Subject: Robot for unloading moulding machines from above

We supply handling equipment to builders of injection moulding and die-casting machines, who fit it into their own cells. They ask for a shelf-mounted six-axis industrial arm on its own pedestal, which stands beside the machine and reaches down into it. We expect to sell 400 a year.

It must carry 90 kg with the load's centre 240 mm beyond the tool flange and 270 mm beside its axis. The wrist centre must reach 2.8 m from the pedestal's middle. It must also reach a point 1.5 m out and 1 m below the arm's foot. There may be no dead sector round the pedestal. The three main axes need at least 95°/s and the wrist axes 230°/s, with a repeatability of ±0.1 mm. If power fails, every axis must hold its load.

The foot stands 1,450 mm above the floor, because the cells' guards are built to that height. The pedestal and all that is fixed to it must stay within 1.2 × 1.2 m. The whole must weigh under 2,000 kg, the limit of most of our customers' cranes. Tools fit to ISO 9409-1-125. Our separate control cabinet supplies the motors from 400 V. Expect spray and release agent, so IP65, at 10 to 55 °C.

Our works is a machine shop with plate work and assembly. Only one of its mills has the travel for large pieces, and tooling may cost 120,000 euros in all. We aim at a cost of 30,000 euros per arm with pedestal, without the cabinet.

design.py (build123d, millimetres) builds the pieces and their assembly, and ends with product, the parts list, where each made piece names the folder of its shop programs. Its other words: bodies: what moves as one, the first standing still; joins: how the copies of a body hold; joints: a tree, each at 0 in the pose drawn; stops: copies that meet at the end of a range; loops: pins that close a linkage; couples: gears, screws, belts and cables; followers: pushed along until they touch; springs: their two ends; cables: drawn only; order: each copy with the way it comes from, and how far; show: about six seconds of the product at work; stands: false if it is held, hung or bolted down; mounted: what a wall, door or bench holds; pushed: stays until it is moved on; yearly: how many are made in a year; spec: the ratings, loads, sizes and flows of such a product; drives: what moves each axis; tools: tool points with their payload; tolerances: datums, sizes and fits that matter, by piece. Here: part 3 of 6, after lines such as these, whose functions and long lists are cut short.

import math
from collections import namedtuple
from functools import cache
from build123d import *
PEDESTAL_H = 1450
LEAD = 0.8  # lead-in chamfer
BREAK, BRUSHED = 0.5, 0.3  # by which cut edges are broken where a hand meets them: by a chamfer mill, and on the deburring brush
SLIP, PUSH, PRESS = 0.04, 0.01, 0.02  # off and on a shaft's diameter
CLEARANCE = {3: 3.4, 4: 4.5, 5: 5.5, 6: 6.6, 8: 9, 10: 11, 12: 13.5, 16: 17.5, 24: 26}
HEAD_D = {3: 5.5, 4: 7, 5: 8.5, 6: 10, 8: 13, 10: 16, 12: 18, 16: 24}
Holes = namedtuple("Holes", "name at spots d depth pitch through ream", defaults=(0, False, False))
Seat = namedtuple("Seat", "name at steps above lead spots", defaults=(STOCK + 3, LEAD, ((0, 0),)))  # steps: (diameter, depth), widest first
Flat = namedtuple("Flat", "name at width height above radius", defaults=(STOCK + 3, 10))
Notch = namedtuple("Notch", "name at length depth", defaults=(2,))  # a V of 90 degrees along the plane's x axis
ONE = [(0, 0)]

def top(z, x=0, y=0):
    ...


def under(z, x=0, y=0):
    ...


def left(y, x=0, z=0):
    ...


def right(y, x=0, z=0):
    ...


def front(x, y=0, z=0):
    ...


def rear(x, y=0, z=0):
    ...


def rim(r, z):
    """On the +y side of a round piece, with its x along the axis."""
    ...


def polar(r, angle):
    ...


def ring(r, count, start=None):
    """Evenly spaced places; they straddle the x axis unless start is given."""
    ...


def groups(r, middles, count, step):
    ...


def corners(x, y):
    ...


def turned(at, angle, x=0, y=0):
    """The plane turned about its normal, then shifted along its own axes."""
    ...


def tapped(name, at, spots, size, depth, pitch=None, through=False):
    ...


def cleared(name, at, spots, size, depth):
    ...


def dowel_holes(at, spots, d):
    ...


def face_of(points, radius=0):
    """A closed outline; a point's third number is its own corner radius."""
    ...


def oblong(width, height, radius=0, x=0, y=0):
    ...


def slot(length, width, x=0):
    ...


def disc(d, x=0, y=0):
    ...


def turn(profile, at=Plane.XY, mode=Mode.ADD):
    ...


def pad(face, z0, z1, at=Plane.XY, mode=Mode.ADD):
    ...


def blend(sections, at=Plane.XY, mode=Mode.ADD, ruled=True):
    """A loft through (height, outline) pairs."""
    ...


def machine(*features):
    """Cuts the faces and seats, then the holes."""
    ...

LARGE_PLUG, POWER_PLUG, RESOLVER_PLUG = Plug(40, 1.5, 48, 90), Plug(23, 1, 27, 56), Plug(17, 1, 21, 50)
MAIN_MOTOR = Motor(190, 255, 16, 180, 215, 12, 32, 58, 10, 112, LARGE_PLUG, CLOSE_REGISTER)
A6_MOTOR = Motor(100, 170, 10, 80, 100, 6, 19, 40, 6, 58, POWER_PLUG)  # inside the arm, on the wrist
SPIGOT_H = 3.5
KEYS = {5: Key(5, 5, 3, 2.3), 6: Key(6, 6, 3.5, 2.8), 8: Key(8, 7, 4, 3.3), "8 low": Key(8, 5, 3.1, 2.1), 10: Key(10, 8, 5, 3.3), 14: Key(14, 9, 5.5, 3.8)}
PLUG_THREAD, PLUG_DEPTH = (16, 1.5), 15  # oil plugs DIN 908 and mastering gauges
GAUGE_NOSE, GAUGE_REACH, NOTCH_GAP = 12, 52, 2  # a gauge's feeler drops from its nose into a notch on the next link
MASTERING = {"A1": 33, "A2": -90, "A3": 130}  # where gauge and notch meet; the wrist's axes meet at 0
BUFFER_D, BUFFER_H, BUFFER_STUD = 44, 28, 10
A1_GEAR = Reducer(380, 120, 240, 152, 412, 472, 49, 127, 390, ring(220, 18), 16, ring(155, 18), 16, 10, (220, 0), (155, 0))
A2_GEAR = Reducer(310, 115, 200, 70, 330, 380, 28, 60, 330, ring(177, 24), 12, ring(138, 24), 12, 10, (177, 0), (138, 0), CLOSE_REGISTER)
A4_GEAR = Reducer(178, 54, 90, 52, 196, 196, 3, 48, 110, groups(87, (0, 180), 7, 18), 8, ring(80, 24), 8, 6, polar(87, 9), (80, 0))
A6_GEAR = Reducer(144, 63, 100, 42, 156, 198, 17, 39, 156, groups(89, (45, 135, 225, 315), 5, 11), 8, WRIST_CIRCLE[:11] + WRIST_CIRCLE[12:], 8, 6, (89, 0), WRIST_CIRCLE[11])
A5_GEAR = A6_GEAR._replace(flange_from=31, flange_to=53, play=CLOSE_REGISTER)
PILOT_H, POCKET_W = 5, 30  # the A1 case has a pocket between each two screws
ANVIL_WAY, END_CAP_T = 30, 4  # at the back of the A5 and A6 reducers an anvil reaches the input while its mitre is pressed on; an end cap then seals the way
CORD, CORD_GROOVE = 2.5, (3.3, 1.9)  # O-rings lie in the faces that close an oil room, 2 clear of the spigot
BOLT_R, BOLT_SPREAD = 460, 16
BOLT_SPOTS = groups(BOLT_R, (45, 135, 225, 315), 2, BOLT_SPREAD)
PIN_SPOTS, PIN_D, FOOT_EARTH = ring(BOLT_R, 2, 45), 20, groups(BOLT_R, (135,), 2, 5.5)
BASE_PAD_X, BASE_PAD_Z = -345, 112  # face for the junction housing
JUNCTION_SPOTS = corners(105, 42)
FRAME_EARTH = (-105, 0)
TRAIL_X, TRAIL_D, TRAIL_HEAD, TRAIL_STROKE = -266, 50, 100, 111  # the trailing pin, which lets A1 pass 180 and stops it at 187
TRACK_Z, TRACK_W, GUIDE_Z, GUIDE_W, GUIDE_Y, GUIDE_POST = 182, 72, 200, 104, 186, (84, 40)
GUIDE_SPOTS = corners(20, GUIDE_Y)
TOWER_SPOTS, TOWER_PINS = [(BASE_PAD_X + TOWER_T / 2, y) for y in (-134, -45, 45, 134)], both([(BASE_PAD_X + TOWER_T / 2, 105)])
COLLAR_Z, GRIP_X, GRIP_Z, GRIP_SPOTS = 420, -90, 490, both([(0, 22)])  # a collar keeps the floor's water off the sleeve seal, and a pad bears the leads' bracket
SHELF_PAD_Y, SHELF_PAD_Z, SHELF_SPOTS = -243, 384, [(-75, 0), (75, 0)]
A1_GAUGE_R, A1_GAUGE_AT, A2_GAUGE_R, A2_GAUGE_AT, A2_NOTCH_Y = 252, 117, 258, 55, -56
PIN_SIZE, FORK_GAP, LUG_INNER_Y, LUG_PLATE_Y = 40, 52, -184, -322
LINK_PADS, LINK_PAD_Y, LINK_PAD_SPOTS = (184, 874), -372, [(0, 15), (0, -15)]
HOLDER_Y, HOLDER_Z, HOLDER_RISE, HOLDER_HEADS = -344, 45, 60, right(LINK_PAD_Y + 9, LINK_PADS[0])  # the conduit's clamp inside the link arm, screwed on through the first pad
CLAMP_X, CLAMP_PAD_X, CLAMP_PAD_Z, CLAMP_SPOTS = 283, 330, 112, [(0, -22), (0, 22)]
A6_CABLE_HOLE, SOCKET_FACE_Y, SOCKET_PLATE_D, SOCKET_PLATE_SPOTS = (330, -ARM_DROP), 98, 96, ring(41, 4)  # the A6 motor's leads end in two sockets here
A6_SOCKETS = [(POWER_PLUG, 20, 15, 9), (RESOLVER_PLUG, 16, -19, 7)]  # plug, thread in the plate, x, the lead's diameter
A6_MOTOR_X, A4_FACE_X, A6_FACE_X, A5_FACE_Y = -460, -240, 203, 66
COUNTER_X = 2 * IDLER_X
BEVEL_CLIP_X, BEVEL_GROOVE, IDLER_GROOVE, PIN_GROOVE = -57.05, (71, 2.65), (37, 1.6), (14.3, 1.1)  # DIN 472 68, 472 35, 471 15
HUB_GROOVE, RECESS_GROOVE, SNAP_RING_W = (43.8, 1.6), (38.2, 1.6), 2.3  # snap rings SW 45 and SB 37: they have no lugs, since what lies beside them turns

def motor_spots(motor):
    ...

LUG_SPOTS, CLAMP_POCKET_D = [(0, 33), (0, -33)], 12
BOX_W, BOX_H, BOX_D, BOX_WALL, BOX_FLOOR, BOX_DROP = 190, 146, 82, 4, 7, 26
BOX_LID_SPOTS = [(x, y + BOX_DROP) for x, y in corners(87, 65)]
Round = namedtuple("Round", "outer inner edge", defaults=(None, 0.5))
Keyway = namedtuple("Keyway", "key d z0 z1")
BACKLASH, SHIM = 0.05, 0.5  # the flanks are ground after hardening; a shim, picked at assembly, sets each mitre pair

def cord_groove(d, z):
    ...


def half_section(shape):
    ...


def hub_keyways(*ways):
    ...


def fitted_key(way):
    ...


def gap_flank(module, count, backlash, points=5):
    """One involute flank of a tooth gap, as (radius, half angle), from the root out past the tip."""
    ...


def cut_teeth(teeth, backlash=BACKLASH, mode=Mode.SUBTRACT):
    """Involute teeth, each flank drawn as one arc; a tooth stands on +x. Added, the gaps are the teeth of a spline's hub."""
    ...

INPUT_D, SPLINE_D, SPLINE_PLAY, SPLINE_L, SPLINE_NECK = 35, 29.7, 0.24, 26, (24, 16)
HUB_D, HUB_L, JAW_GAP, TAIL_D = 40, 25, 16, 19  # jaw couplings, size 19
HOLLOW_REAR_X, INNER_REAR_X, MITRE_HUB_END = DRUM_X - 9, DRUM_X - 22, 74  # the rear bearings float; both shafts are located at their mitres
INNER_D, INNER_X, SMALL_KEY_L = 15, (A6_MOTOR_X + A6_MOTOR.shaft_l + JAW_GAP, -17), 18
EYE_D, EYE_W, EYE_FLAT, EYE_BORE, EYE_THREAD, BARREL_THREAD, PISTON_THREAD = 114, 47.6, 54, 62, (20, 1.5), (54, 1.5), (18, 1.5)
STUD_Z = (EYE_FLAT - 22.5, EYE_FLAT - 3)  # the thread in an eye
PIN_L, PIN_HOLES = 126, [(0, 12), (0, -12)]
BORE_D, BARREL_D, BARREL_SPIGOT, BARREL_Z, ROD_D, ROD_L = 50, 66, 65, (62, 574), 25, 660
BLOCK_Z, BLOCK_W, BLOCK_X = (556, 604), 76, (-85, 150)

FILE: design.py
ACCUMULATOR_X, GAUGE_X, VENT_X, BURST_X, PORT_Z = 126, 88, -44, -64, 588


def spanner_flats(across, z):
    return [Flat(f"{side} flat", plane(sign * across / 2, z=z), 60, 22) for side, plane, sign in (("front", front, 1), ("rear", rear, -1))]


EYE = Round([-EYE_W / 2, (EYE_D, EYE_W / 2)], [-EYE_W / 2, (56, -11), (EYE_BORE - 2 * PRESS, EYE_W / 2)], 2)
EYE_CUTS = [Flat("rod face", front(EYE_FLAT), 60, 70), tapped("rod thread", front(EYE_FLAT), ONE, EYE_THREAD[0], 25, EYE_THREAD[1], True)]
EYE_SPACER = Round([11.5, (47, FORK_GAP / 2 - 0.1)], [11.5, (PIN_SIZE + 0.1, FORK_GAP / 2 - 0.1)])
BALANCER_PIN = Round([-PIN_L, (PIN_SIZE + PRESS, 0)], None, 1.5)
BALANCER_PIN_CUTS = [tapped("plate screws", top(0), PIN_HOLES, 8, 18)]
CYLINDER_END = Round([STUD_Z[0], (EYE_THREAD[0], STUD_Z[1]), (17.5, EYE_FLAT), (BARREL_D, BARREL_Z[0]), (51.5, BARREL_Z[0] + 3), (BARREL_THREAD[0], BARREL_Z[0] + 17)], None, 1)
CYLINDER_END_CUTS = [Holes("pin holes", under(EYE_FLAT), ring(26, 4), 6, 5.5)]
BARREL_RING_Z, GLAND_RING_Z, BREATHER = BARREL_Z[1] - 9, PORT_Z + 8.5, front(BARREL_D / 2, z=BARREL_Z[0] + 21)
BARREL = Round([BARREL_Z[0], (BARREL_D, BLOCK_Z[0] - 1), (BARREL_SPIGOT - SLIP, BARREL_RING_Z), cord_groove(BARREL_SPIGOT, BARREL_RING_Z), (BARREL_SPIGOT - SLIP, BARREL_Z[1])],
               [BARREL_Z[0], (BARREL_THREAD[0], BARREL_Z[0] + 22), (BORE_D, BARREL_Z[1] - 22), (BARREL_THREAD[0], BARREL_Z[1])], 1)
BARREL_CUTS = [*spanner_flats(60, BARREL_Z[0] + 40), tapped("breather", BREATHER, ONE, 10, 9, 1, True)]  # the room behind the piston breathes here
GUIDE_BORE, SEAL_GROOVE_Z, WIPER_GROOVE_Z = ROD_D + 0.08, (609, 618), (622.5, 626.5)  # closed grooves to ISO 5597 and ISO 6195; the land between them bears the seal's 7 kN
GLAND = Round([BARREL_Z[1] - 17, (BARREL_THREAD[0], BARREL_Z[1] - 3), (51.5, BARREL_Z[1]), (56 - SLIP, PORT_Z - 5), (50, PORT_Z + 5),
               (56 - SLIP, GLAND_RING_Z), cord_groove(56, GLAND_RING_Z), (56 - SLIP, BLOCK_Z[1]), (72, BLOCK_Z[1] + 9), (48, BLOCK_Z[1] + 24)],
              [BARREL_Z[1] - 17, (42, BARREL_Z[1] - 6), (31, PORT_Z + 6), (GUIDE_BORE, SEAL_GROOVE_Z[0]), (35, SEAL_GROOVE_Z[1]), (GUIDE_BORE, WIPER_GROOVE_Z[0]), (33, WIPER_GROOVE_Z[1]), (31, BLOCK_Z[1] + 24)], 0.3)
GLAND_CUTS = [Holes("oil way", front(25, z=PORT_Z), ONE, 8, 12, through=True), Holes("pin holes", top(BLOCK_Z[1] + 9), ring(31, 4), 6, 5.5)]
# the rod and its piston: z = 0 at the link arm's pin
ROD_END = -EYE_FLAT - ROD_L
ROD_SHOULDER = ROD_END + 26
ROD_RING_Z, PISTON_NOSE = ROD_SHOULDER + 3, ROD_SHOULDER + 10  # the piston's nose centres it on the rod, and an O-ring seals it there
ROD = Round([ROD_END, (PISTON_THREAD[0], ROD_SHOULDER - 4), (15.7, ROD_SHOULDER), (ROD_D, ROD_RING_Z), cord_groove(ROD_D, ROD_RING_Z), (ROD_D, -EYE_FLAT), (17.5, -STUD_Z[1]), (EYE_THREAD[0], -STUD_Z[0])])
ROD_CUTS = spanner_flats(22, -EYE_FLAT - 30)  # under the bellows, 75 beyond the wiper's reach
PISTON = Round([ROD_END + 2, (BORE_D - 0.08, ROD_END + 11), (42, ROD_END + 17), (BORE_D - 0.08, ROD_SHOULDER), (36, PISTON_NOSE)], [ROD_END + 2, (PISTON_THREAD[0], ROD_SHOULDER), (ROD_D + SLIP, PISTON_NOSE)])
PISTON_CUTS = [Holes("pin holes", under(ROD_END + 2), ring(17, 2), 5, 6)]
BLOCK_MID = sum(BLOCK_Z) / 2
SPOT = 1  # each port's sealing ring lies on a spot face this deep
PORTS = {"filling valve": (front(BLOCK_X[1] - SPOT, z=PORT_Z), 24, 16, 12), "drain plug": (rear(BLOCK_X[0] + SPOT, z=PORT_Z), 24, 16, PLUG_DEPTH),  # face, its diameter, thread, depth
         "accumulator": (under(BLOCK_Z[0] + SPOT, ACCUMULATOR_X), 42, 22, 16), "bursting disc": (under(BLOCK_Z[0] + SPOT, BURST_X), 33, 16, 14),
         "gauge": (left(BLOCK_W / 2 - SPOT, GAUGE_X, PORT_Z), 24, 12, 14), "venting valve": (left(BLOCK_W / 2 - SPOT, VENT_X, PORT_Z), 24, 16, 12)}
BLOCK_CUTS = [Seat("barrel seat", under(BLOCK_Z[0]), [(BARREL_SPIGOT + 2 * LEAD, 0), (BARREL_SPIGOT, BARREL_Z[1] - BLOCK_Z[0]), (56, 49)], above=1), Seat("lead-in", top(BLOCK_Z[1]), [(56 + 2 * LEAD, 0), (56, 2)], above=1),
              Holes("oil way", front(BLOCK_X[1], z=PORT_Z), ONE, 10, BLOCK_X[1] - 26, through=True), Holes("oil way", rear(BLOCK_X[0], z=PORT_Z), ONE, 8, -BLOCK_X[0] - 26, through=True),
              Holes("oil way", under(BLOCK_Z[0], ACCUMULATOR_X), ONE, 10, PORT_Z - BLOCK_Z[0] + 3), Holes("oil way", under(BLOCK_Z[0], BURST_X), ONE, 10, PORT_Z - BLOCK_Z[0] + 3),
              Holes("oil way", left(BLOCK_W / 2, z=PORT_Z), [(GAUGE_X, 0), (VENT_X, 0)], 6, BLOCK_W / 2 + 2),
              *(cut for name, (at, face, size, depth) in PORTS.items() for cut in (Seat(f"{name} face", at, [(face, 0)], above=SPOT + 1), tapped(name, at, ONE, size, depth, 1.5)))]


def make_balancer_eye():
    with BuildPart() as eye:
        turn(half_section(EYE))
        machine(*EYE_CUTS)
    return eye.part

def make_eye_spacer():
    with BuildPart() as spacer:
        turn(half_section(EYE_SPACER))
    return spacer.part


def make_balancer_pin():
    with BuildPart() as pin:
        turn(half_section(BALANCER_PIN))
        machine(*BALANCER_PIN_CUTS)
    return pin.part


def make_cylinder_end():
    with BuildPart() as end:
        turn(half_section(CYLINDER_END))
        machine(*CYLINDER_END_CUTS)
    return end.part


def make_cylinder_barrel():
    with BuildPart() as tube:
        turn(half_section(BARREL))
        machine(*BARREL_CUTS)
    return tube.part


def make_rod_gland():
    with BuildPart() as gland:
        turn(half_section(GLAND))
        machine(*GLAND_CUTS)
    return gland.part


def make_piston_rod():
    with BuildPart() as rod:
        turn(half_section(ROD))
        machine(*ROD_CUTS)
    return rod.part


def make_piston():
    with BuildPart() as piston:
        turn(half_section(PISTON))
        machine(*PISTON_CUTS)
    return piston.part


def valve_blank():
    with BuildPart() as bar:
        pad(oblong(BLOCK_X[1] - BLOCK_X[0], BLOCK_W, x=sum(BLOCK_X) / 2), *BLOCK_Z)
    return bar.part


def make_valve_block():
    with BuildPart() as block:
        add(valve_blank())
        machine(*BLOCK_CUTS)
    return block.part


# ================================================================ plate and sheet
# flat: the blank; bends: (x of the line, angle) in order outward from x = 0, all across the blank's y; the inside radius is the thickness
Sheet = namedtuple("Sheet", "t flat bends holes", defaults=((), ()))
K_FACTOR = 0.38


def allowance(t, angle):
    return math.radians(abs(angle)) * (t + K_FACTOR * t)


def setback(t, angle):
    """From a bend's line in the blank to the corner of its outer faces."""
    return 2 * t * math.tan(math.radians(abs(angle)) / 2) - allowance(t, angle) / 2


def pierced(face, *cutouts):
    return Face(face.outer_wire(), [c.outer_wire() for c in cutouts])


def cut_edges(t):
    """Where the narrow faces that the laser leaves meet the two sides of a sheet."""
    narrow = faces().filter_by(lambda face: 2 * face.area < t * sum(edge.length for edge in face.edges()))
    sides = (faces() - narrow).edges()
    return [edge for edge in narrow.edges() if edge in sides]


def fold(sheet, brushed=False):
    """brushed: a blank that is too large to tumble has its edges broken on the deburring brush."""
    t = sheet.t
    strip = lambda x0, x1: (sheet.flat & oblong(abs(x1 - x0), 4000, x=(x0 + x1) / 2)).faces()
    ends = []
    for side in (1, -1):
        bends = [(x, angle) for x, angle in sheet.bends if x * side > 0]
        edges = [x - side * allowance(t, angle) / 2 for x, angle in bends] + [side * 2000]
        ends.append((side, bends, edges))
    pad(list(strip(ends[0][2][0], ends[1][2][0])), 0, t)
    for side, bends, edges in ends:
        place = Location()
        for (x, angle), start, stop in zip(bends, edges, edges[1:]):
            zone = Compound(strip(start, 2 * x - start)).bounding_box()
            centre = Vector(start, 0, 2 * t if angle > 0 else -t)
            axis = Axis(centre, (0, -side * math.copysign(1, angle), 0))
            add(Solid.revolve(oblong(zone.size.Y, t, 0, zone.center().Y, t / 2).moved(front(start).location), abs(angle), axis).moved(place))
            place = place * Pos(centre) * Rot(0, -side * angle, 0) * Pos(-centre) * Pos(2 * (start - x), 0)
            pad(list(strip(2 * x - start, stop)), 0, t, Plane(place))
    if brushed:
        chamfer(cut_edges(t), BRUSHED)
    machine(*sheet.holes)


# ---------------------------------------------------------------- pedestal
PEDESTAL_W, PEDESTAL_WALL, PEDESTAL_TOP, PEDESTAL_LIP, PEDESTAL_FLOOR = 1020, 8, 25, 12, 20
PAD_DEPTH, RIB_Y, RIB_H = 2, 322, 250  # four pads are milled into the welded top, and ribs cross beneath each
PIN_DEPTH = PEDESTAL_TOP - PAD_DEPTH
WALL_H, WALL_W = PEDESTAL_H - PIN_DEPTH, PEDESTAL_W - PEDESTAL_WALL
TOP_PLATE = Sheet(PEDESTAL_TOP, pierced(oblong(*[PEDESTAL_W + 2 * PEDESTAL_LIP] * 2, 2), disc(480)))  # its opening
TOP_PLATE_CUTS = [*(Flat("pad", turned(top(PIN_DEPTH), angle, BOLT_R - 2), 76, 182, PAD_DEPTH + 1, 24) for angle in (45, 135, 225, 315)),
                  tapped("robot bolts", top(PIN_DEPTH), BOLT_SPOTS, 24, PIN_DEPTH, through=True), Holes("locating pins", top(PIN_DEPTH), PIN_SPOTS, PIN_D, PIN_DEPTH, through=True, ream=True)]
RIB = Sheet(PEDESTAL_WALL, (oblong(PEDESTAL_W - 2 * PEDESTAL_WALL, RIB_H) - [oblong(PEDESTAL_WALL + 0.6, RIB_H + 1, 0, side * RIB_Y, RIB_H / 2) for side in (1, -1)]).face())
FLOOR_PLATE = Sheet(PEDESTAL_FLOOR, pierced(oblong(*[PEDESTAL_W - 2 * PEDESTAL_WALL] * 2), oblong(680, 680, 60), *(disc(26, x, y) for x, y in corners(425, 425) + ring(425, 4, 0))))
WALL = Sheet(PEDESTAL_WALL, oblong(WALL_W, WALL_H))
REAR_WALL = Sheet(PEDESTAL_WALL, pierced(oblong(WALL_W, WALL_H), oblong(500, 700, 100, y=-200)))  # the way to the floor anchors

# ---------------------------------------------------------------- A1 stop, conduit brackets, pin plates
# The buffers take a slow overrun. A hit at full speed and load (4.5 kJ) crushes one and tips the pin, which bends up the guide's rails at some 220 kN;
# the stop, the pin and the screws bear that force, and guide, pin and buffer are changed after it.
STOP_T, STOP_R, STOP_NOSE, NOSE_H = 20, 268, 50, 50  # the nose backs the whole of each buffer
WING_Z = ((NOSE_H - STOP_T) / 2, (NOSE_H + STOP_T) / 2)
STOP_TOOTH = (214, 240.5, POCKET_W - 0.2)  # it stands in a pocket of the reducer's case and takes the blow off the screws: its two ends and its width
WING_R = 237  # the trailing pin is pushed past this flame-cut edge
STOP_SPOTS = A1_GEAR.case_spots[:2] + A1_GEAR.case_spots[-2:]
STOP_FACES = [left(STOP_NOSE / 2, STOP_R, NOSE_H / 2), right(-STOP_NOSE / 2, STOP_R, NOSE_H / 2)]
STOP_OUTLINE = Face(Wire([Edge.make_three_point_arc(polar(207, 36), (207, 0), polar(207, -36)), Edge.make_line(polar(207, -36), polar(WING_R, -36)),
                          Edge.make_three_point_arc(polar(WING_R, -36), polar(WING_R, 0), polar(WING_R, 36)), Edge.make_line(polar(WING_R, 36), polar(207, 36))]))
A1_STOP = Sheet(NOSE_H, (STOP_OUTLINE + oblong(60, STOP_NOSE, 3, STOP_R - 8)).face())
STOP_CUTS = [*(Flat(name, plane(z, 205, side * (STOP_NOSE / 2 + 70)), 110, 140, WING_Z[0] + 1) for name, plane, z in (("underside", under, WING_Z[0]), ("seat", top, WING_Z[1])) for side in (1, -1)),
             *(Flat("tooth", top(WING_Z[1], STOP_TOOTH[1] - 22, side * (STOP_TOOTH[2] / 2 + 8)), 44, 16, WING_Z[0] + 1, 4) for side in (1, -1)),
             Flat("tooth", top(WING_Z[1], STOP_TOOTH[0] - 8), 16, 44, WING_Z[0] + 1, 4),
             cleared("case screws", top(WING_Z[1]), STOP_SPOTS, 16, STOP_T), tapped("buffer studs", STOP_FACES[0], ONE, BUFFER_STUD, STOP_NOSE, through=True)]
GUIDE = Sheet(25, pierced(oblong(GUIDE_W, 2 * GUIDE_Y + GUIDE_POST[1], 10), slot(2 * TRAIL_STROKE + TRAIL_D, TRAIL_D + 1).moved(Rot(0, 0, 90))),
              holes=[cleared("guide screws", top(25), GUIDE_SPOTS, 16, 25)])
# the cover over the trailing pin: x along the base's y, y rearward
STOP_COVER_T, STOP_COVER_W, STOP_COVER_DROP, STOP_COVER_R = 6, 330, 74, 241
STOP_COVER_BEND = STOP_COVER_W / 2 - setback(STOP_COVER_T, 90)
STOP_COVER_END = STOP_COVER_BEND + STOP_COVER_DROP - setback(STOP_COVER_T, 90)
NOTCH_PIN_AT = A1_GAUGE_AT + MASTERING["A1"]
STOP_COVER_OUTLINE = face_of([(side * x, y) for side in (1, -1) for x, y in [(150, 200), (150, 258), (STOP_COVER_END, 258), (STOP_COVER_END, -BASE_PAD_X - 1)][::side]], 3)
STOP_COVER = Sheet(STOP_COVER_T, pierced((STOP_COVER_OUTLINE - disc(2 * STOP_COVER_R)).face(), *(disc(CLEARANCE[8], y, -x) for x, y in TOWER_SPOTS)), [(STOP_COVER_BEND, -90), (-STOP_COVER_BEND, -90)],
                   [Holes(name, top(STOP_COVER_T), places, d, STOP_COVER_T, through=True, ream=True)
                    for name, places, d in (("dowels", [(y, -x) for x, y in TOWER_PINS], 6), ("notch pin", [polar(A1_GAUGE_R, NOTCH_PIN_AT - 90)], 12))])
CONDUIT_D, CLAMP_RISE, CLAMP_PITCH = 54, 40, 56
SHELF_T, SHELF_Z, SHELF_CLAMPS = 4, 442, (-135, 250)
CONDUIT_Y = -345  # the counterbalance's lower coupling dips between column and conduit as A2 turns back
SHELF_INNER_Y, SHELF_OUTER_Y = CONDUIT_Y + 38, CONDUIT_Y - 40
SHELF_BEND = SHELF_Z - SHELF_PAD_Z - setback(SHELF_T, 90)
shelf_x = lambda y: SHELF_BEND + SHELF_PAD_Y - y - setback(SHELF_T, 90)
SHELF = Sheet(SHELF_T, pierced(face_of([(-22, 104), (-22, -104), (shelf_x(SHELF_INNER_Y), -104), (shelf_x(SHELF_INNER_Y), -300), (shelf_x(SHELF_OUTER_Y), -300),
                                        (shelf_x(SHELF_OUTER_Y), 160), (shelf_x(SHELF_INNER_Y), 160), (shelf_x(SHELF_INNER_Y), 104)], 5),
                               *(disc(CLEARANCE[10], 0, x) for x, _ in SHELF_SPOTS),
                               *(disc(CLEARANCE[6], shelf_x(CONDUIT_Y + side * CLAMP_PITCH / 2), -x) for x in SHELF_CLAMPS for side in (1, -1))), [(SHELF_BEND, 90)])
CLAMP_Y, SKIRT_Y = -92, -120
SKIRT_BEND = -SKIRT_Y - setback(SHELF_T, 90)
ARM_BRACKET = Sheet(SHELF_T, pierced(face_of([(-38, 18), (-38, -18), (62, -18), (62, -84), (SKIRT_BEND + 12, -84), (SKIRT_BEND + 60, -40), (SKIRT_BEND + 60, 18)], 5),
                                     *(disc(CLEARANCE[6], -y, 0) for _, y in CLAMP_SPOTS),
                                     *(disc(CLEARANCE[6], -CLAMP_Y, CLAMP_X - CLAMP_PAD_X + side * CLAMP_PITCH / 2) for side in (1, -1))), [(SKIRT_BEND, -90)])
PIN_PLATE_T = 6
PIN_PLATE = Sheet(PIN_PLATE_T, pierced(oblong(44, 84, 21), *(disc(CLEARANCE[8], x, y) for x, y in PIN_HOLES + LUG_SPOTS)))
EYE_PLATE = Sheet(PIN_PLATE_T, pierced(disc(104), *(disc(CLEARANCE[8], x, y) for x, y in PIN_HOLES)))
BOX_LID = Sheet(4, pierced(oblong(BOX_W, BOX_H, 9, y=BOX_DROP), *(disc(CLEARANCE[5], x, y) for x, y in BOX_LID_SPOTS)))
GASKET_FITTED, LID_SPACER_D = 2, 8  # the foam is too soft to bow the lid, and a spacer on each screw sets its squeeze
BOX_GASKET = Sheet(3, pierced(oblong(BOX_W, BOX_H, 9, y=BOX_DROP), face_of([(u * x, v * y + BOX_DROP) for u, v in ((1, 1), (-1, 1), (-1, -1), (1, -1)) for x, y in [(89.5, 52), (74, 67.5)][::u * v]], 3),
                              *(disc(LID_SPACER_D + 0.4, x, y) for x, y in BOX_LID_SPOTS)))
SOCKET_GASKET_FITTED = 0.8
SOCKET_GASKET = Sheet(1, pierced(disc(SOCKET_PLATE_D), disc(68), *(disc(CLEARANCE[5], x, y) for x, y in SOCKET_PLATE_SPOTS)))
SOCKET_PLATE = Sheet(6, pierced(disc(SOCKET_PLATE_D), *(disc(CLEARANCE[5], x, y) for x, y in SOCKET_PLATE_SPOTS)),
                     holes=[tapped("socket", top(6), [(x, 0)], size, 6, 1.5, True) for _, size, x, _ in A6_SOCKETS])
# the bracket over the A1 sleeve, whose frame grips the four leads: each one's diameter, x and y
GRIP_W, GRIP_WAYS, UPRIGHT_X = 76, [(24, -18, 0), (16, 14, 22), (16, 22, -8), (8, -2, -28)], -66
FOOT_BEND = UPRIGHT_X - GRIP_X - setback(SHELF_T, 90)
HEAD_BEND = FOOT_BEND + GRIP_Z - COLLAR_Z - 2 * setback(SHELF_T, 90)
GRIP_MIDDLE = HEAD_BEND - setback(SHELF_T, 90) - UPRIGHT_X + SHELF_T
LEAD_BRACKET = Sheet(SHELF_T, pierced(oblong(GRIP_MIDDLE + 66, 100, 6, (GRIP_MIDDLE + 34) / 2), oblong(GRIP_W, GRIP_W, 26, GRIP_MIDDLE), *(disc(CLEARANCE[8], x, y) for x, y in GRIP_SPOTS)),
                     [(FOOT_BEND, 90), (HEAD_BEND, -90)])

# ---------------------------------------------------------------- junction housing behind the base frame
JUNCTION_T, JUNCTION_W, JUNCTION_Z, JUNCTION_TOP, JUNCTION_SLOPE = 2, 330, (42, 318), 104, 20
JUNCTION_H = JUNCTION_Z[1] - JUNCTION_Z[0]
JUNCTION_FOOT = JUNCTION_TOP + JUNCTION_H * math.tan(math.radians(JUNCTION_SLOPE))
SLOPE_L = JUNCTION_H / math.cos(math.radians(JUNCTION_SLOPE))
SIDE_BEND = JUNCTION_W / 2 - setback(JUNCTION_T, 90)
SIDE_ROOT = SIDE_BEND - setback(JUNCTION_T, 90)
# The hood is seal-welded into the shell all round; both panels lie on a gasket, and the leads leave through a sealed frame that grips them.
ENTRY_W, ENTRY_H, ENTRY_WAYS = 130, 50, [(24, 16), (16, 44), (16, -12), (8, -36)]  # each lead's diameter and y
JUNCTION_SHELL = Sheet(JUNCTION_T, pierced(face_of([(side * (SIDE_ROOT + depth), BASE_PAD_Z - z) for side, depth, z in (
    (1, JUNCTION_FOOT, JUNCTION_Z[0]), (1, JUNCTION_TOP, JUNCTION_Z[1]), (-1, JUNCTION_TOP, JUNCTION_Z[1]), (-1, JUNCTION_FOOT, JUNCTION_Z[0]))], 2),
    oblong(ENTRY_W, ENTRY_H, 20), *(disc(CLEARANCE[8], x, y) for x, y in [*JUNCTION_SPOTS, FRAME_EARTH])), [(SIDE_BEND, 90), (-SIDE_BEND, 90)])
PANEL_L, PANEL_EDGES, PANEL_RIM = 280, ((34, 152), (-152, 33)), 17  # the robot's own panel, and beside it the one for options
PANELS_SPOTS = [[(x, y) for x in (7 - PANEL_L / 2, 0, PANEL_L / 2 - 7) for y in (y0 + 8, y1 - 8)] for y0, y1 in PANEL_EDGES]
PANEL_SPOTS = PANELS_SPOTS[0] + PANELS_SPOTS[1]
PANEL_WINDOWS = [oblong(PANEL_L - 30, y1 - y0 - 2 * PANEL_RIM, 8, y=(y0 + y1) / 2) for y0, y1 in PANEL_EDGES]
HOOD_BENDS = [(side * (SLOPE_L / 2 - setback(JUNCTION_T, angle)), -angle) for side, angle in ((1, 90 - JUNCTION_SLOPE), (-1, 90 + JUNCTION_SLOPE))]
HOOD_ENDS = [x + math.copysign(depth - JUNCTION_T - setback(JUNCTION_T, angle), x) for (x, angle), depth in zip(HOOD_BENDS, (JUNCTION_TOP, JUNCTION_FOOT))]
BLIND_NUT_D = 6.35
JUNCTION_HOOD = Sheet(JUNCTION_T, pierced(oblong(HOOD_ENDS[0] - HOOD_ENDS[1], JUNCTION_W - 2 * JUNCTION_T, JUNCTION_T + 0.2, sum(HOOD_ENDS) / 2), *PANEL_WINDOWS), HOOD_BENDS,
                      [Holes("clinch nuts", top(JUNCTION_T), PANEL_SPOTS, BLIND_NUT_D, JUNCTION_T, through=True)])
PANEL_T, X30_AT, X31_AT, EARTH_AT = 4, (46, 112), (0, 68), (-90, 108)
X30_SPOTS = [(X30_AT[0] + x, X30_AT[1] + y) for x, y in corners(65, 16)]
BLANKS = [[(96, 68), (50, 68), (-46, 68)], [(102, -114), (60, -114), (18, -114), (18, -72), (70, -2), (22, -2), *((-96, -116 + 38 * k) for k in range(4))]]
PANEL_OUTLINES = [oblong(PANEL_L, y1 - y0, 6, y=(y0 + y1) / 2) for y0, y1 in PANEL_EDGES]
PANEL = Sheet(PANEL_T, pierced(PANEL_OUTLINES[0], oblong(112, 35, 4, *X30_AT), *(disc(CLEARANCE[4], x, y) for x, y in PANELS_SPOTS[0])),
              holes=[tapped("motor connector", top(PANEL_T), X30_SPOTS, 4, PANEL_T, through=True), tapped("data connector and spare ways", top(PANEL_T), [X31_AT, *BLANKS[0]], 25, PANEL_T, 1.5, True),
                     tapped("earth bolt", top(PANEL_T), [EARTH_AT], 8, PANEL_T, through=True)])
OPTION_PANEL = Sheet(PANEL_T, pierced(PANEL_OUTLINES[1], *(disc(CLEARANCE[4], x, y) for x, y in PANELS_SPOTS[1])), holes=[tapped("spare ways", top(PANEL_T), BLANKS[1], 25, PANEL_T, 1.5, True)])
PANEL_GASKET_FITTED = 2
PANEL_GASKET = Sheet(3, pierced(oblong(PANEL_L, 2 * PANEL_EDGES[0][1], 6), *PANEL_WINDOWS, *(disc(CLEARANCE[4], x, y) for x, y in PANEL_SPOTS)))


def top_blank():
    with BuildPart() as plate:
        fold(TOP_PLATE)
    return plate.part


def make_pedestal_top():
    with BuildPart() as plate:
        add(top_blank())
        chamfer([edge for face in plate.faces().filter_by(Plane.XY) for edge in face.outer_wire().edges()], BREAK)
        machine(*TOP_PLATE_CUTS)
    return plate.part


def make_pedestal_rib():
    with BuildPart() as rib:
        fold(RIB)
    return rib.part


def make_pedestal_floor():
    with BuildPart() as plate:
        fold(FLOOR_PLATE)
    return plate.part


def make_pedestal_wall():
    with BuildPart() as wall:
        fold(WALL, brushed=True)
    return wall.part


def make_pedestal_rear_wall():
    with BuildPart() as wall:
        fold(REAR_WALL, brushed=True)
    return wall.part


def stop_blank():
    with BuildPart() as plate:
        fold(A1_STOP)
    return plate.part


def make_a1_stop():
    with BuildPart() as stop:
        add(stop_blank())
        machine(*STOP_CUTS)
    return stop.part


def make_pin_guide():
    with BuildPart() as guide:
        fold(GUIDE, brushed=True)
    return guide.part


def make_stop_cover():
    with BuildPart() as cover:
        fold(STOP_COVER, brushed=True)
    return cover.part


def make_conduit_shelf():
    with BuildPart() as shelf:
        fold(SHELF, brushed=True)
    return shelf.part


def make_conduit_bracket():
    with BuildPart() as bracket:
        fold(ARM_BRACKET)
    return bracket.part


def make_lead_bracket():
    with BuildPart() as bracket:
        fold(LEAD_BRACKET)
    return bracket.part


def make_socket_plate():
    with BuildPart() as plate:
        fold(SOCKET_PLATE)
    return plate.part


def make_socket_gasket():
    with BuildPart() as gasket:
        fold(SOCKET_GASKET)
    return gasket.part


def make_pin_plate():
    with BuildPart() as plate:
        fold(PIN_PLATE)
    return plate.part


def make_eye_plate():
    with BuildPart() as plate:
        fold(EYE_PLATE)
    return plate.part


def make_box_lid():
    with BuildPart() as lid:
        fold(BOX_LID)
    return lid.part


def make_box_gasket():
    with BuildPart() as gasket:
        fold(BOX_GASKET)
    return gasket.part


def make_junction_shell():
    with BuildPart() as shell:
        fold(JUNCTION_SHELL, brushed=True)
    return shell.part


def make_junction_hood():
    with BuildPart() as hood:
        fold(JUNCTION_HOOD, brushed=True)
    return hood.part


def make_connector_panel():
    with BuildPart() as panel:
        fold(PANEL)
    return panel.part


def make_option_panel():
    with BuildPart() as panel:
        fold(OPTION_PANEL)
    return panel.part


def make_panel_gasket():
    with BuildPart() as gasket:
        fold(PANEL_GASKET)
    return gasket.part


# ================================================================ bought parts
def hexagon(flats):
    return face_of(ring(flats / math.sqrt(3), 6))


def thread(male, d, pitch, at, z0, z1):
    return {"male": male, "d": d, "pitch": pitch, "from": list(at.offset(z0).origin), "to": list(at.offset(z1).origin)}


def threads(*features):
    return [thread(False, h.d, h.pitch, turned(h.at, 0, x, y), 0, -h.depth) for h in features if isinstance(h, Holes) and h.pitch for x, y in h.spots]


@cache
def make_cap_screw(size, length):
    with BuildPart() as screw:
        r, head, edge = size / 2, HEAD_D[size] / 2, size / 12
        turn([(0, -length), (r - edge, -length), (r, edge - length), (r, 0), (head, 0), (head, size - edge), (head - edge, size), (0, size)])
        pad(hexagon(round(0.82 * size * 2) / 2), 0.45 * size, size, mode=Mode.SUBTRACT)
    return screw.part


def make_foot_bolt():
    with BuildPart() as bolt:
        turn([(0, -60), (11.4, -60), (12, -59.4), (12, 0), (0, 0)])
        pad(hexagon(36), 0, 15)
    return bolt.part


def make_diamond_pin(d, shank, length, tight, play):
    """Its upper end is relieved along x, toward the round pin or spigot that centres the part."""
    with BuildPart() as pin:
        turn(half_section(Round([0, (d + tight, shank), (d - play, length)], None, d / 10)))
        pad(pierced(disc(d + 8), face_of([(0.3 * d, 0), (0, 0.6 * d), (-0.3 * d, 0), (0, -0.6 * d)])), shank, length, mode=Mode.SUBTRACT)
    return pin.part


@cache
def make_ring(bore, d, z0, z1, edge=0.2):
    with BuildPart() as part:
        turn(half_section(Round([z0, (d, z1)], [z0, (bore, z1)] if bore else None, edge)))
    return part.part


def make_inner_ring(bore, d, width):
    return make_ring(bore, bore + 0.32 * (d - bore), 0, width)


def make_outer_ring(bore, d, width):
    return make_ring(bore + 0.32 * (d - bore) + 0.1, d, 0, width)


@cache
def make_lip_seal(bore, d, width):
    with BuildPart() as seal:
        r, out, u = bore / 2, d / 2, min(1, width / 8)
        turn([(out, 0), (out, width), (r + 0.6 * u, width), (r + 0.6 * u, width - 2 * u), (r, 2.5 * u), (r, 1.5 * u), (r + 2 * u, u), (r + 2.4 * u, width - 2 * u), (out - 1.6 * u, width - 2 * u), (out - 1.6 * u, 0)])
    return seal.part


def make_circlip(outside, inside, groove, lug=0):
    with BuildPart() as clip:
        pad(disc(outside) - disc(inside) - oblong(outside, outside / 6, x=-outside / 2), 0, groove[1] - 0.1)
        if lug:
            pad([pierced(disc(lug - 0.6, x, y), disc(2.5, x, y)) for x, y in groups((outside - lug) / 2 - 0.3, (180,), 2, 34)], 0, groove[1] - 0.1)
    return clip.part


def make_nut():
    with BuildPart() as nut:
        pad(pierced(hexagon(13), disc(8)), 0, 6.8)
    return nut.part


def make_set_screw():
    with BuildPart() as screw:
        turn([(0, -10), (4.4, -10), (5, -9.4), (5, 0), (0, 0)])
        pad(hexagon(5), -4, 0, mode=Mode.SUBTRACT)
    return screw.part


def make_clinch_nut():
    with BuildPart() as nut:
        turn([(2, -1.4), (BLIND_NUT_D / 2 + 0.01, -1.4), (BLIND_NUT_D / 2 + 0.01, 0), (3.9, 0), (3.9, 2.5), (2.8, 2.5), (2.8, 11.2), (0, 11.2), (0, 9), (2, 9)])
    return nut.part


@cache
def make_key(key, length):
    with BuildPart() as part:
        pad(slot(length, key.width), 0, key.height)
    return part.part


# ---------------------------------------------------------------- servo motors: z = 0 at the flange, the shaft below, the sockets on +x
def stator_d(m):
    return min(m.size - 22, m.circle - HEAD_D[m.screw] - 12)


def motor_sockets(m):
    """The power plug and the resolver plug, and where they seat; they point toward the flange, on the A6 motor away from it."""
    toward, shift = (top, 12) if m is A6_MOTOR else (under, -20)
    shares = (0.8, 0.7) if m.plug is LARGE_PLUG else (0.7, 0.86)
    return [(plug, toward(round(share * m.length) + shift, (m.size + plug.d + 1) / 2, side * round(m.size / 6))) for plug, share, side in zip((m.plug, RESOLVER_PLUG), shares, (1, -1))]


def motor_keyway(m):
    return Keyway(KEYS[m.key], m.shaft_d, -min(m.shaft_l - 6, 46), -10)


def chamfered(size, reach):
    """A square whose corners are cut off at that distance from its middle."""
    a, b = size / 2, reach * math.sqrt(2) - size / 2
    return face_of([(a, b), (b, a), (-b, a), (-a, b), (-a, -b), (-b, -a), (b, -a), (a, -b)], size / 30)


@cache
def make_motor_housing(m):
    with BuildPart() as housing:
        reach, head = m.circle / 2 + HEAD_D[m.screw] / 2 + 3, HEAD_D[m.screw] + 5
        frame_end, cap_end = round(0.76 * m.length), round(0.95 * m.length) if m.size > 150 else m.length - 3
        pad(chamfered(m.size, reach), 0, m.flange)
        pad(chamfered(m.size - 4, reach - 4), m.flange, frame_end)
        blend([(frame_end, chamfered(m.size - 8, 0.53 * m.size)), (cap_end - 5, chamfered(m.size - 12, 0.51 * m.size)), (cap_end, chamfered(m.size - 20, 0.47 * m.size))])
        turn([(0, cap_end), (m.size / 9, cap_end), (m.size / 9, m.length, 1), (0, m.length)])
        pad([slot(60, head, m.circle / 2 + 30 - head / 2).moved(Rot(0, 0, angle)) for angle in (45, 135, 225, 315)], m.flange, m.length, mode=Mode.SUBTRACT)
        turn([(0, 0), ((m.spigot - m.play) / 2, 0), ((m.spigot - m.play) / 2, 0.5 - SPIGOT_H), (m.spigot / 2 - 0.6, -SPIGOT_H), (0, -SPIGOT_H)])
        with BuildPart(mode=Mode.SUBTRACT):  # the seam of the end cover
            pad(chamfered(m.size, 0.55 * m.size) - chamfered(m.size - 14, 0.495 * m.size), cap_end - 11, cap_end - 10)
        for x, y in ring(0.36 * m.size, 4):  # and its screws
            pad(pierced(disc(7, x, y), hexagon(3).moved(Pos(x, y))), cap_end, cap_end + 2)
        for plug, at in motor_sockets(m):
            pad(oblong(plug.d + 13, plug.d - 1, 8, -7), -plug.d - 5, -6, at)
            turn([(0, -6), (plug.d / 2 - 0.5, -6), (plug.d / 2 - 0.5, 0), (plug.thread / 2, 0), (plug.thread / 2, 9), (0, 9)], at)
        journal, room = m.shaft_d / 2 + 2.05, stator_d(m) / 2
        turn([(0, -SPIGOT_H), (journal, -SPIGOT_H), (journal, 2), (journal + 6, 2), (journal + 6, 10), (journal, 10), (journal, m.flange + 6), (room, m.flange + 6), (room, frame_end - 12), (journal, frame_end - 12), (journal, frame_end),
              (0.3 * m.size, frame_end), (0.3 * m.size, cap_end - 5), (0, cap_end - 5)], mode=Mode.SUBTRACT)
        machine(cleared("flange screws", top(m.flange), motor_spots(m), m.screw, m.flange))
    return housing.part


def stack(m):
    return m.flange + 14, round(0.55 * m.length)


def make_stator(m):
    return make_ring(m.rotor_d + 1.6, stator_d(m), *stack(m), 2)


def make_brake(m):
    return make_ring(m.shaft_d + 5, stator_d(m), stack(m)[1] + 8, round(0.76 * m.length) - 12, 1)


def make_resolver(m):
    return make_ring(13, 0.6 * m.size, round(0.76 * m.length), round(0.76 * m.length) + 20, 1)


def shaft_end_hole(m):
    return tapped("shaft end", under(-m.shaft_l), ONE, 12, 28)


@cache
def make_rotor(m):
    with BuildPart() as rotor:
        journal, frame_end = m.shaft_d + 4, round(0.76 * m.length)
        turn(half_section(Round([-m.shaft_l, (m.shaft_d + PUSH, -SPIGOT_H), (journal, 2.05), (journal + 12, 9.95), (journal, stack(m)[0]), (m.rotor_d, stack(m)[1]), (journal, frame_end - 1), (12, frame_end + 20)])))
        fitted_key(motor_keyway(m))
        if m is MAIN_MOTOR:
            machine(shaft_end_hole(m))
    return rotor.part


def make_motor_plug(p):
    with BuildPart() as plug:
        turn(half_section(Round([0, (p.d, p.length // 3), (p.d - 3, p.length - 14), (round(0.7 * p.d), p.length)], [0, (p.thread, 10), (0, p.length)], 0.8)))
    return plug.part


# ---------------------------------------------------------------- reducers
def cord_r(spigot):
    return spigot / 2 + 2 + CORD / 2


def o_ring_groove(spigot, at):
    width, depth = CORD_GROOVE
    pad(disc(2 * cord_r(spigot) + width) - disc(2 * cord_r(spigot) - width), -depth, 0, at, Mode.SUBTRACT)


def make_o_ring(spigot):
    with BuildPart() as seal:
        with Locations((0, 0, CORD / 2 - CORD_GROOVE[1])):
            Torus(cord_r(spigot), CORD / 2)
    return seal.part


def make_piston_o_ring(d):
    """It lies in the groove of a shaft of that diameter."""
    with BuildPart() as seal:
        with Locations((0, 0, CORD_GROOVE[0] / 2)):
            Torus((cord_groove(d, 0)[0] + CORD) / 2, CORD / 2)
    return seal.part


def case_face(g):
    return top(-g.flange_from) if g is A5_GEAR else under(-g.flange_to)


def carrier_holes(g):
    return tapped("carrier screws", top(0), g.carrier_spots, g.carrier_screw, round(2.2 * g.carrier_screw))


def waist(g):
    """The diameter and the two ends of the carrier's waist, where the pin ring lies between the main bearings."""
    return (150, -24, -38) if g is A4_GEAR else (g.carrier_d - 24, round(-0.42 * g.length), round(-0.72 * g.length))


def anvil_way(g):
    """The opening in a reducer's closed end. A2 and A3 have none: their splined shafts slide in, and the end wall holds the oil."""
    return ANVIL_WAY if g in (A5_GEAR, A6_GEAR) else 0


def make_carrier(g, closed=False):
    with BuildPart() as carrier:
        d, z1, z0 = waist(g)
        end, rear_d = (-43, 158) if g is A4_GEAR else (-g.length, g.carrier_d)
        turn(half_section(Round([end, (rear_d, z0), (d, z1), (g.carrier_d, 0), (g.pilot_d - g.play, PILOT_H)], [end, (g.bore, -30), (g.bore + 12, -20), (g.bore, -10), (anvil_way(g) if closed else g.bore, PILOT_H)], LEAD)))
        machine(carrier_holes(g), dowel_holes(top(0), [g.carrier_pin], g.dowel))
        if not closed:
            o_ring_groove(g.pilot_d, Plane.XY)
    return carrier.part


A4_CASE_HOLES = tapped("case screws", case_face(A4_GEAR), A4_GEAR.case_spots, 8, 18)


def make_case(g, capped=False):
    with BuildPart() as case:
        d, z1, z0 = waist(g)
        dowel, index = dowel_holes(case_face(g), [g.case_pin], g.dowel), Notch("index", rim(g.flange_d / 2, -g.flange_from), 24)
        if g is A4_GEAR:
            turn(half_section(Round([-g.length, (g.spigot_d - g.play, -g.flange_to), (g.flange_d, -g.flange_from)],
                                    [-g.length, (60, -43.5), (158.1, z0 + 0.05), (d + 1, z1 - 0.05), (g.carrier_d + 0.1, -g.flange_from)], LEAD)))
            machine(A4_CASE_HOLES, dowel, index)
            o_ring_groove(g.spigot_d, case_face(g))
            return case.part
        end = -max(g.length, g.flange_to + 6)
        start = [end - 5, (anvil_way(g), end - 0.5)] if capped else [end]
        turn(half_section(Round([start[0], (g.spigot_d - g.play, -g.flange_to), (g.flange_d, -g.flange_from), (g.body_d - g.play, -5)],
                                [*start, (g.carrier_d + 0.1, z0 + 0.05), (d + 1, z1 - 0.05), (g.carrier_d + 0.1, -5)], 1)))
        machine(cleared("case screws", top(-g.flange_from), g.case_spots, g.case_screw, g.flange_to - g.flange_from), dowel, *[index] * (g is A6_GEAR))
        if not capped:
            o_ring_groove(g.spigot_d, case_face(g))
        if g is A1_GEAR:
            pad([oblong(60, POCKET_W, 4, 240).moved(Rot(0, 0, 360 * k / len(g.case_spots))) for k in range(len(g.case_spots))], -g.flange_from - 32, -g.flange_from, mode=Mode.SUBTRACT)
        if g is A2_GEAR:
            pad([disc(19, x, y) for x, y in g.case_spots], -g.flange_from - 13, -g.flange_from, mode=Mode.SUBTRACT)
    return case.part

def make_hollow_input(d, bore, z0, width, collar, z1, key):
    """A gear of that width is shrunk on up to the collar."""
    with BuildPart() as hub:
        turn(half_section(Round([z0, (d + PRESS, z0 + width), (d + 8, z0 + width + collar), (d, -29.9), (d + 13.9, -20.1), (d, z1)], [z0, (bore, z1)])))
        fitted_key(Keyway(key, d, z0 + 1, z0 + 1 + 1.6 * key.width))
    return hub.part


def make_sun(g, spline, z0, z1):
    with BuildPart() as sun:
        root, tip = SPLINE_D + 0.4, spline.module * (spline.count - 2)
        turn(half_section(Round([z0, (g.bore - 0.1, -29.9), (g.bore + 11.9, -20.1)], [z0, (root, z1), (g.bore - 6, -20.1)])))
        cut_teeth(spline._replace(z0=z0 + 1, z1=z1 - 1), BACKLASH - SPLINE_PLAY, Mode.ADD)
        turn([(0, z0), (tip / 2, z0), (tip / 2, z1 - 4), (root / 2 + 1, z1), (0, z1)], mode=Mode.SUBTRACT)
    return sun.part


def make_a5_input():
    with BuildPart() as shaft:
        turn(half_section(Round([-62.5, (A5_GEAR.bore - 0.1, A5_FACE_Y - OUTPUT_MITRE.end - SHIM), (30 + PUSH, A5_FACE_Y - 29.5)])))
        fitted_key(Keyway(KEYS[8], 30, 7, 35))
    return shaft.part


def make_a6_input():
    with BuildPart() as shaft:
        turn(half_section(Round([COUNTER_X + 17 - A6_FACE_X, (15 + PUSH, COUNTER_X + 38 - A6_FACE_X), (A6_GEAR.bore - 0.1, -11)])))
        fitted_key(Keyway(KEYS[5], 15, -84.5, SMALL_KEY_L - 84.5))
    return shaft.part


# ---------------------------------------------------------------- mitre gears: the apex at the origin, the hub toward +z, a gap on +x
# Each is pressed on and keyed. The bearings on their hubs have C3 or C4 clearance and one tight ring only.
Mitre = namedtuple("Mitre", "module count face back hub_d end bore key recess clip tight", defaults=(None, None, PRESS))
BIG_MITRE = Mitre(3, 24, 13, 45, 45, MITRE_HUB_END, 30, KEYS["8 low"], (37, 38), -BEVEL_CLIP_X)
NOSE_D, NOSE_Z, RECESS_CLIP_Z = 44, 26.5, 30.95  # the driving mitre's recess runs on into a nose, which has the snap ring's groove
OUTPUT_MITRE = Mitre(3, 24, 13, 45, 45, 60, 30, KEYS[8])
SMALL_MITRE = Mitre(2, 20, 8, 31, 25 + PUSH, 38, 15, KEYS[5], tight=PUSH)  # a light press, since its thin hub swells into the 6805


@cache
def make_mitre_gear(g):
    with BuildPart() as gear:
        slant = g.module * g.count / math.sqrt(2)
        toe = 1 - g.face / slant
        cone_point = lambda share, height: (share * (slant + height) / math.sqrt(2), share * (slant - height) / math.sqrt(2))
        toe_r, toe_z = cone_point(toe, -1.7 * g.module)
        heel_r, heel_z = cone_point(1, -1.7 * g.module)
        r = (g.bore - g.tight) / 2
        bore = [(r, g.end), (r, g.recess[1]), (g.recess[0] / 2, g.recess[1]), (g.recess[0] / 2, NOSE_Z), (NOSE_D / 2, NOSE_Z), (NOSE_D / 2, toe_z)] if g.recess else [(r, g.end), (r, toe_z)]
        shoulder = 0.57 * g.hub_d
        turn([(toe_r, toe_z), cone_point(toe, g.module), cone_point(1, g.module), (heel_r, heel_z), (shoulder, heel_z), (shoulder, g.back), (g.hub_d / 2, g.back), (g.hub_d / 2, g.end), *bore])
        flank = [polar(r, half) for r, half in gap_flank(g.module, g.count * math.sqrt(2), BACKLASH, 7)]
        outline = [*flank, *((u, -v) for u, v in flank[::-1])]
        sections = [Wire.make_polygon([(cone_point(share, u - slant)[0], share * v, cone_point(share, u - slant)[1]) for u, v in outline]) for share in (toe - 0.05, 1.06)]
        gap = Solid.make_loft(sections, True)
        add([gap.moved(Rot(0, 0, 360 * k / g.count)) for k in range(g.count)], mode=Mode.SUBTRACT)
        hub_keyways(Keyway(g.key, g.bore, 0, g.end))
        if g.clip:
            pad(disc(g.hub_d + 2) - disc(HUB_GROOVE[0]), g.clip, g.clip + HUB_GROOVE[1], mode=Mode.SUBTRACT)
            pad(disc(RECESS_GROOVE[0]), RECESS_CLIP_Z - RECESS_GROOVE[1], RECESS_CLIP_Z, mode=Mode.SUBTRACT)
    return gear.part


def make_slotted_shim(g):
    with BuildPart() as shim:
        pad(disc(42) - disc(g.bore + 0.1), g.end, g.end + SHIM)
        hub_keyways(Keyway(g.key, g.bore, g.end, g.end + SHIM))
    return shim.part


# ---------------------------------------------------------------- jaw couplings: z = 0 at the root of the jaws
def sectors(r0, r1, middles):
    return [(disc(2 * r1) - disc(2 * r0) & face_of([(0, 0), polar(2 * r1, angle - 15), polar(2 * r1, angle + 15)])).face() for angle in middles]


@cache
def make_coupling_hub(bore, key):
    with BuildPart() as hub:
        turn(half_section(Round([-HUB_L, (HUB_D, 0)], [-HUB_L, (bore - PUSH, 0)])))
        jaws = sectors(13, HUB_D / 2 - 0.5, (30, 150, 270))
        pad(jaws, 0, JAW_GAP - 4)
        extrude([jaw.moved(up(JAW_GAP - 4)) for jaw in jaws], 2, dir=(0, 0, 1), taper=40)  # chamfered, to find the spider unseen
        hub_keyways(Keyway(key, bore, -HUB_L, 0))
    return hub.part


def make_spider():
    with BuildPart() as spider:
        pad([disc(25.6) - disc(16), *sectors(12, HUB_D / 2 - 0.5, range(0, 360, 60))], 2, JAW_GAP - 2)
    return spider.part


# ---------------------------------------------------------------- fittings: z = 0 where they seat, the thread below
def fitting(size, length, steps, flats=None):
    turn(half_section(Round([-length, (size, 0), *steps], None, 0.8)))
    if flats:
        pad(hexagon(flats[0]), *flats[1:])


def make_oil_plug():
    with BuildPart() as plug:
        fitting(PLUG_THREAD[0], 12, [(21, 3)])
        pad(hexagon(8), -4.5, 3, mode=Mode.SUBTRACT)
    return plug.part


def make_mastering_gauge():
    with BuildPart() as gauge:
        turn(half_section(Round([-GAUGE_REACH, (4, 3 - GAUGE_REACH), (GAUGE_NOSE, -10), (PLUG_THREAD[0], 0), (21, 5)], None, 0.8)))
        pad(oblong(24, 2), 3, 5, mode=Mode.SUBTRACT)
    return gauge.part


def make_breather():
    with BuildPart() as breather:
        fitting(10, 5, [(9, 38), (15, 52)], (14, 22, 32))
        pad(disc(4), -5, 44, mode=Mode.SUBTRACT)
    return breather.part


def make_buffer():
    with BuildPart() as part:
        turn([(0, -12), (BUFFER_STUD / 2, -12), (BUFFER_STUD / 2, 0), (BUFFER_D / 2, 0), (BUFFER_D / 2 - 1, BUFFER_H, 6), (0, BUFFER_H)])
    return part.part


def make_filling_valve():
    with BuildPart() as valve:
        fitting(16, 10, [(14, 12), (19, 32)], (20, 0, 9))
    return valve.part


def make_bursting_disc():
    with BuildPart() as fuse:
        fitting(16, 12, [(20, 34), (27, 92), (18, 106)], (27, 0, 16))
    return fuse.part


def make_pressure_gauge():
    with BuildPart() as gauge:
        fitting(12, 12, [(12, 10), (65, 34)], (15, 0, 8))
        pad(disc(57), 32, 34, mode=Mode.SUBTRACT)
    return gauge.part


def make_accumulator():
    with BuildPart() as vessel:
        turn([(0, -14), (11, -14), (11, 0), (20, 0), (20, 34), (82, 38, 62), (82, 294, 70), (12, 298), (12, 302), (0, 302)])
        turn([(0, -14), (5, -14), (5, 42), (76, 44, 56), (76, 288, 64), (0, 292)], mode=Mode.SUBTRACT)
    return vessel.part


def make_saddle():
    with BuildPart() as saddle:
        pad(oblong(30, 44, 3, 38), -18, 18)
        pad([disc(BARREL_D), disc(164, ACCUMULATOR_X)], -18, 18, mode=Mode.SUBTRACT)
    return saddle.part


BELLOWS_D, BELLOWS_FOLDS, CUFF_L = 66, 23, 15


def make_bellows(length):
    """The folds, from the cuff on the gland to the cuff on the rod; z = 0 at the gland's shoulder."""
    with BuildPart() as bellows:
        step = (length - 30) / BELLOWS_FOLDS
        folds = [(r, 16 + step * (k + share)) for k in range(BELLOWS_FOLDS) for r, share in ((24, 0), (BELLOWS_D / 2 - 2, 0.4), (BELLOWS_D / 2 - 2, 0.6))]
        inner = [(24, CUFF_L), *folds, (24, length - 14), (ROD_D / 2 - 0.4, length - 12), (ROD_D / 2 - 0.4, length - 10)]
        turn(inner + [(r + 2, z + (2 if k == 2 else 0)) for k, (r, z) in enumerate(inner[::-1]) if k != 1])
    return bellows.part


def make_band_clamp(d, width):
    with BuildPart() as clamp:
        pad(disc(d + 2) - disc(d), 0, width)
        pad(oblong(9, 18, 2, -d / 2 - 5), 0, width)
    return clamp.part


def make_grommet(d, depth, ways):
    with BuildPart() as grommet:
        turn(half_section(Round([-depth, (d, 0), (d + 9, 4)], None, 1.5)))
        pad([disc(*way) for way in ways], -depth, 4, mode=Mode.SUBTRACT)
    return grommet.part


CLAMP_HOLES = tapped("clamp screws", under(0), [(CLAMP_PITCH / 2, 0), (-CLAMP_PITCH / 2, 0)], 6, 14)


def make_cable_entry():
    with BuildPart() as frame:
        pad(oblong(ENTRY_W + 12, ENTRY_H + 8, 24), -12, 0)
        pad(oblong(ENTRY_W + 0.6, ENTRY_H + 0.6, 20.3), 0, JUNCTION_T + 4)
        pad([disc(d, y) for d, y in ENTRY_WAYS], -12, JUNCTION_T + 4, mode=Mode.SUBTRACT)
    return frame.part


def make_lead_grip():
    with BuildPart() as frame:
        pad(oblong(GRIP_W + 10, GRIP_W + 10, 30), 0, 14)
        pad(oblong(GRIP_W + 0.6, GRIP_W + 0.6, 26.3), -SHELF_T - 6, 0)
        pad([disc(*way) for way in GRIP_WAYS], -SHELF_T - 6, 14, mode=Mode.SUBTRACT)
    return frame.part


HOLDER_HOLES = tapped("clamp screws", under(0), [(y, x) for x, y in LINK_PAD_SPOTS], 6, 14)


def make_link_clamp():
    with BuildPart() as clamp:
        outline = face_of([(-25, 0), (HOLDER_Z + 34, 0), (HOLDER_Z + 36, HOLDER_RISE + 36, 24), (HOLDER_Z - 36, HOLDER_RISE + 36, 24), (HOLDER_Z - 36, 44, 10), (-25, 22, 6)])
        pad(pierced(outline, disc(CONDUIT_D + 1, HOLDER_Z, HOLDER_RISE)), -17, 17, right(0))
        machine(HOLDER_HOLES)
    return clamp.part


def make_conduit_clamp():
    with BuildPart() as clamp:
        pad(pierced(face_of([(-39, 0), (39, 0), (36, CLAMP_RISE + 36, 24), (-36, CLAMP_RISE + 36, 24)]), disc(CONDUIT_D + 1, y=CLAMP_RISE)), -17, 17, right(0))
        pad([oblong(10, 14, 2, side * 38) for side in (1, -1)], 20, CLAMP_RISE + 20, mode=Mode.SUBTRACT)  # its hinge and its catch
        machine(CLAMP_HOLES)
    return clamp.part
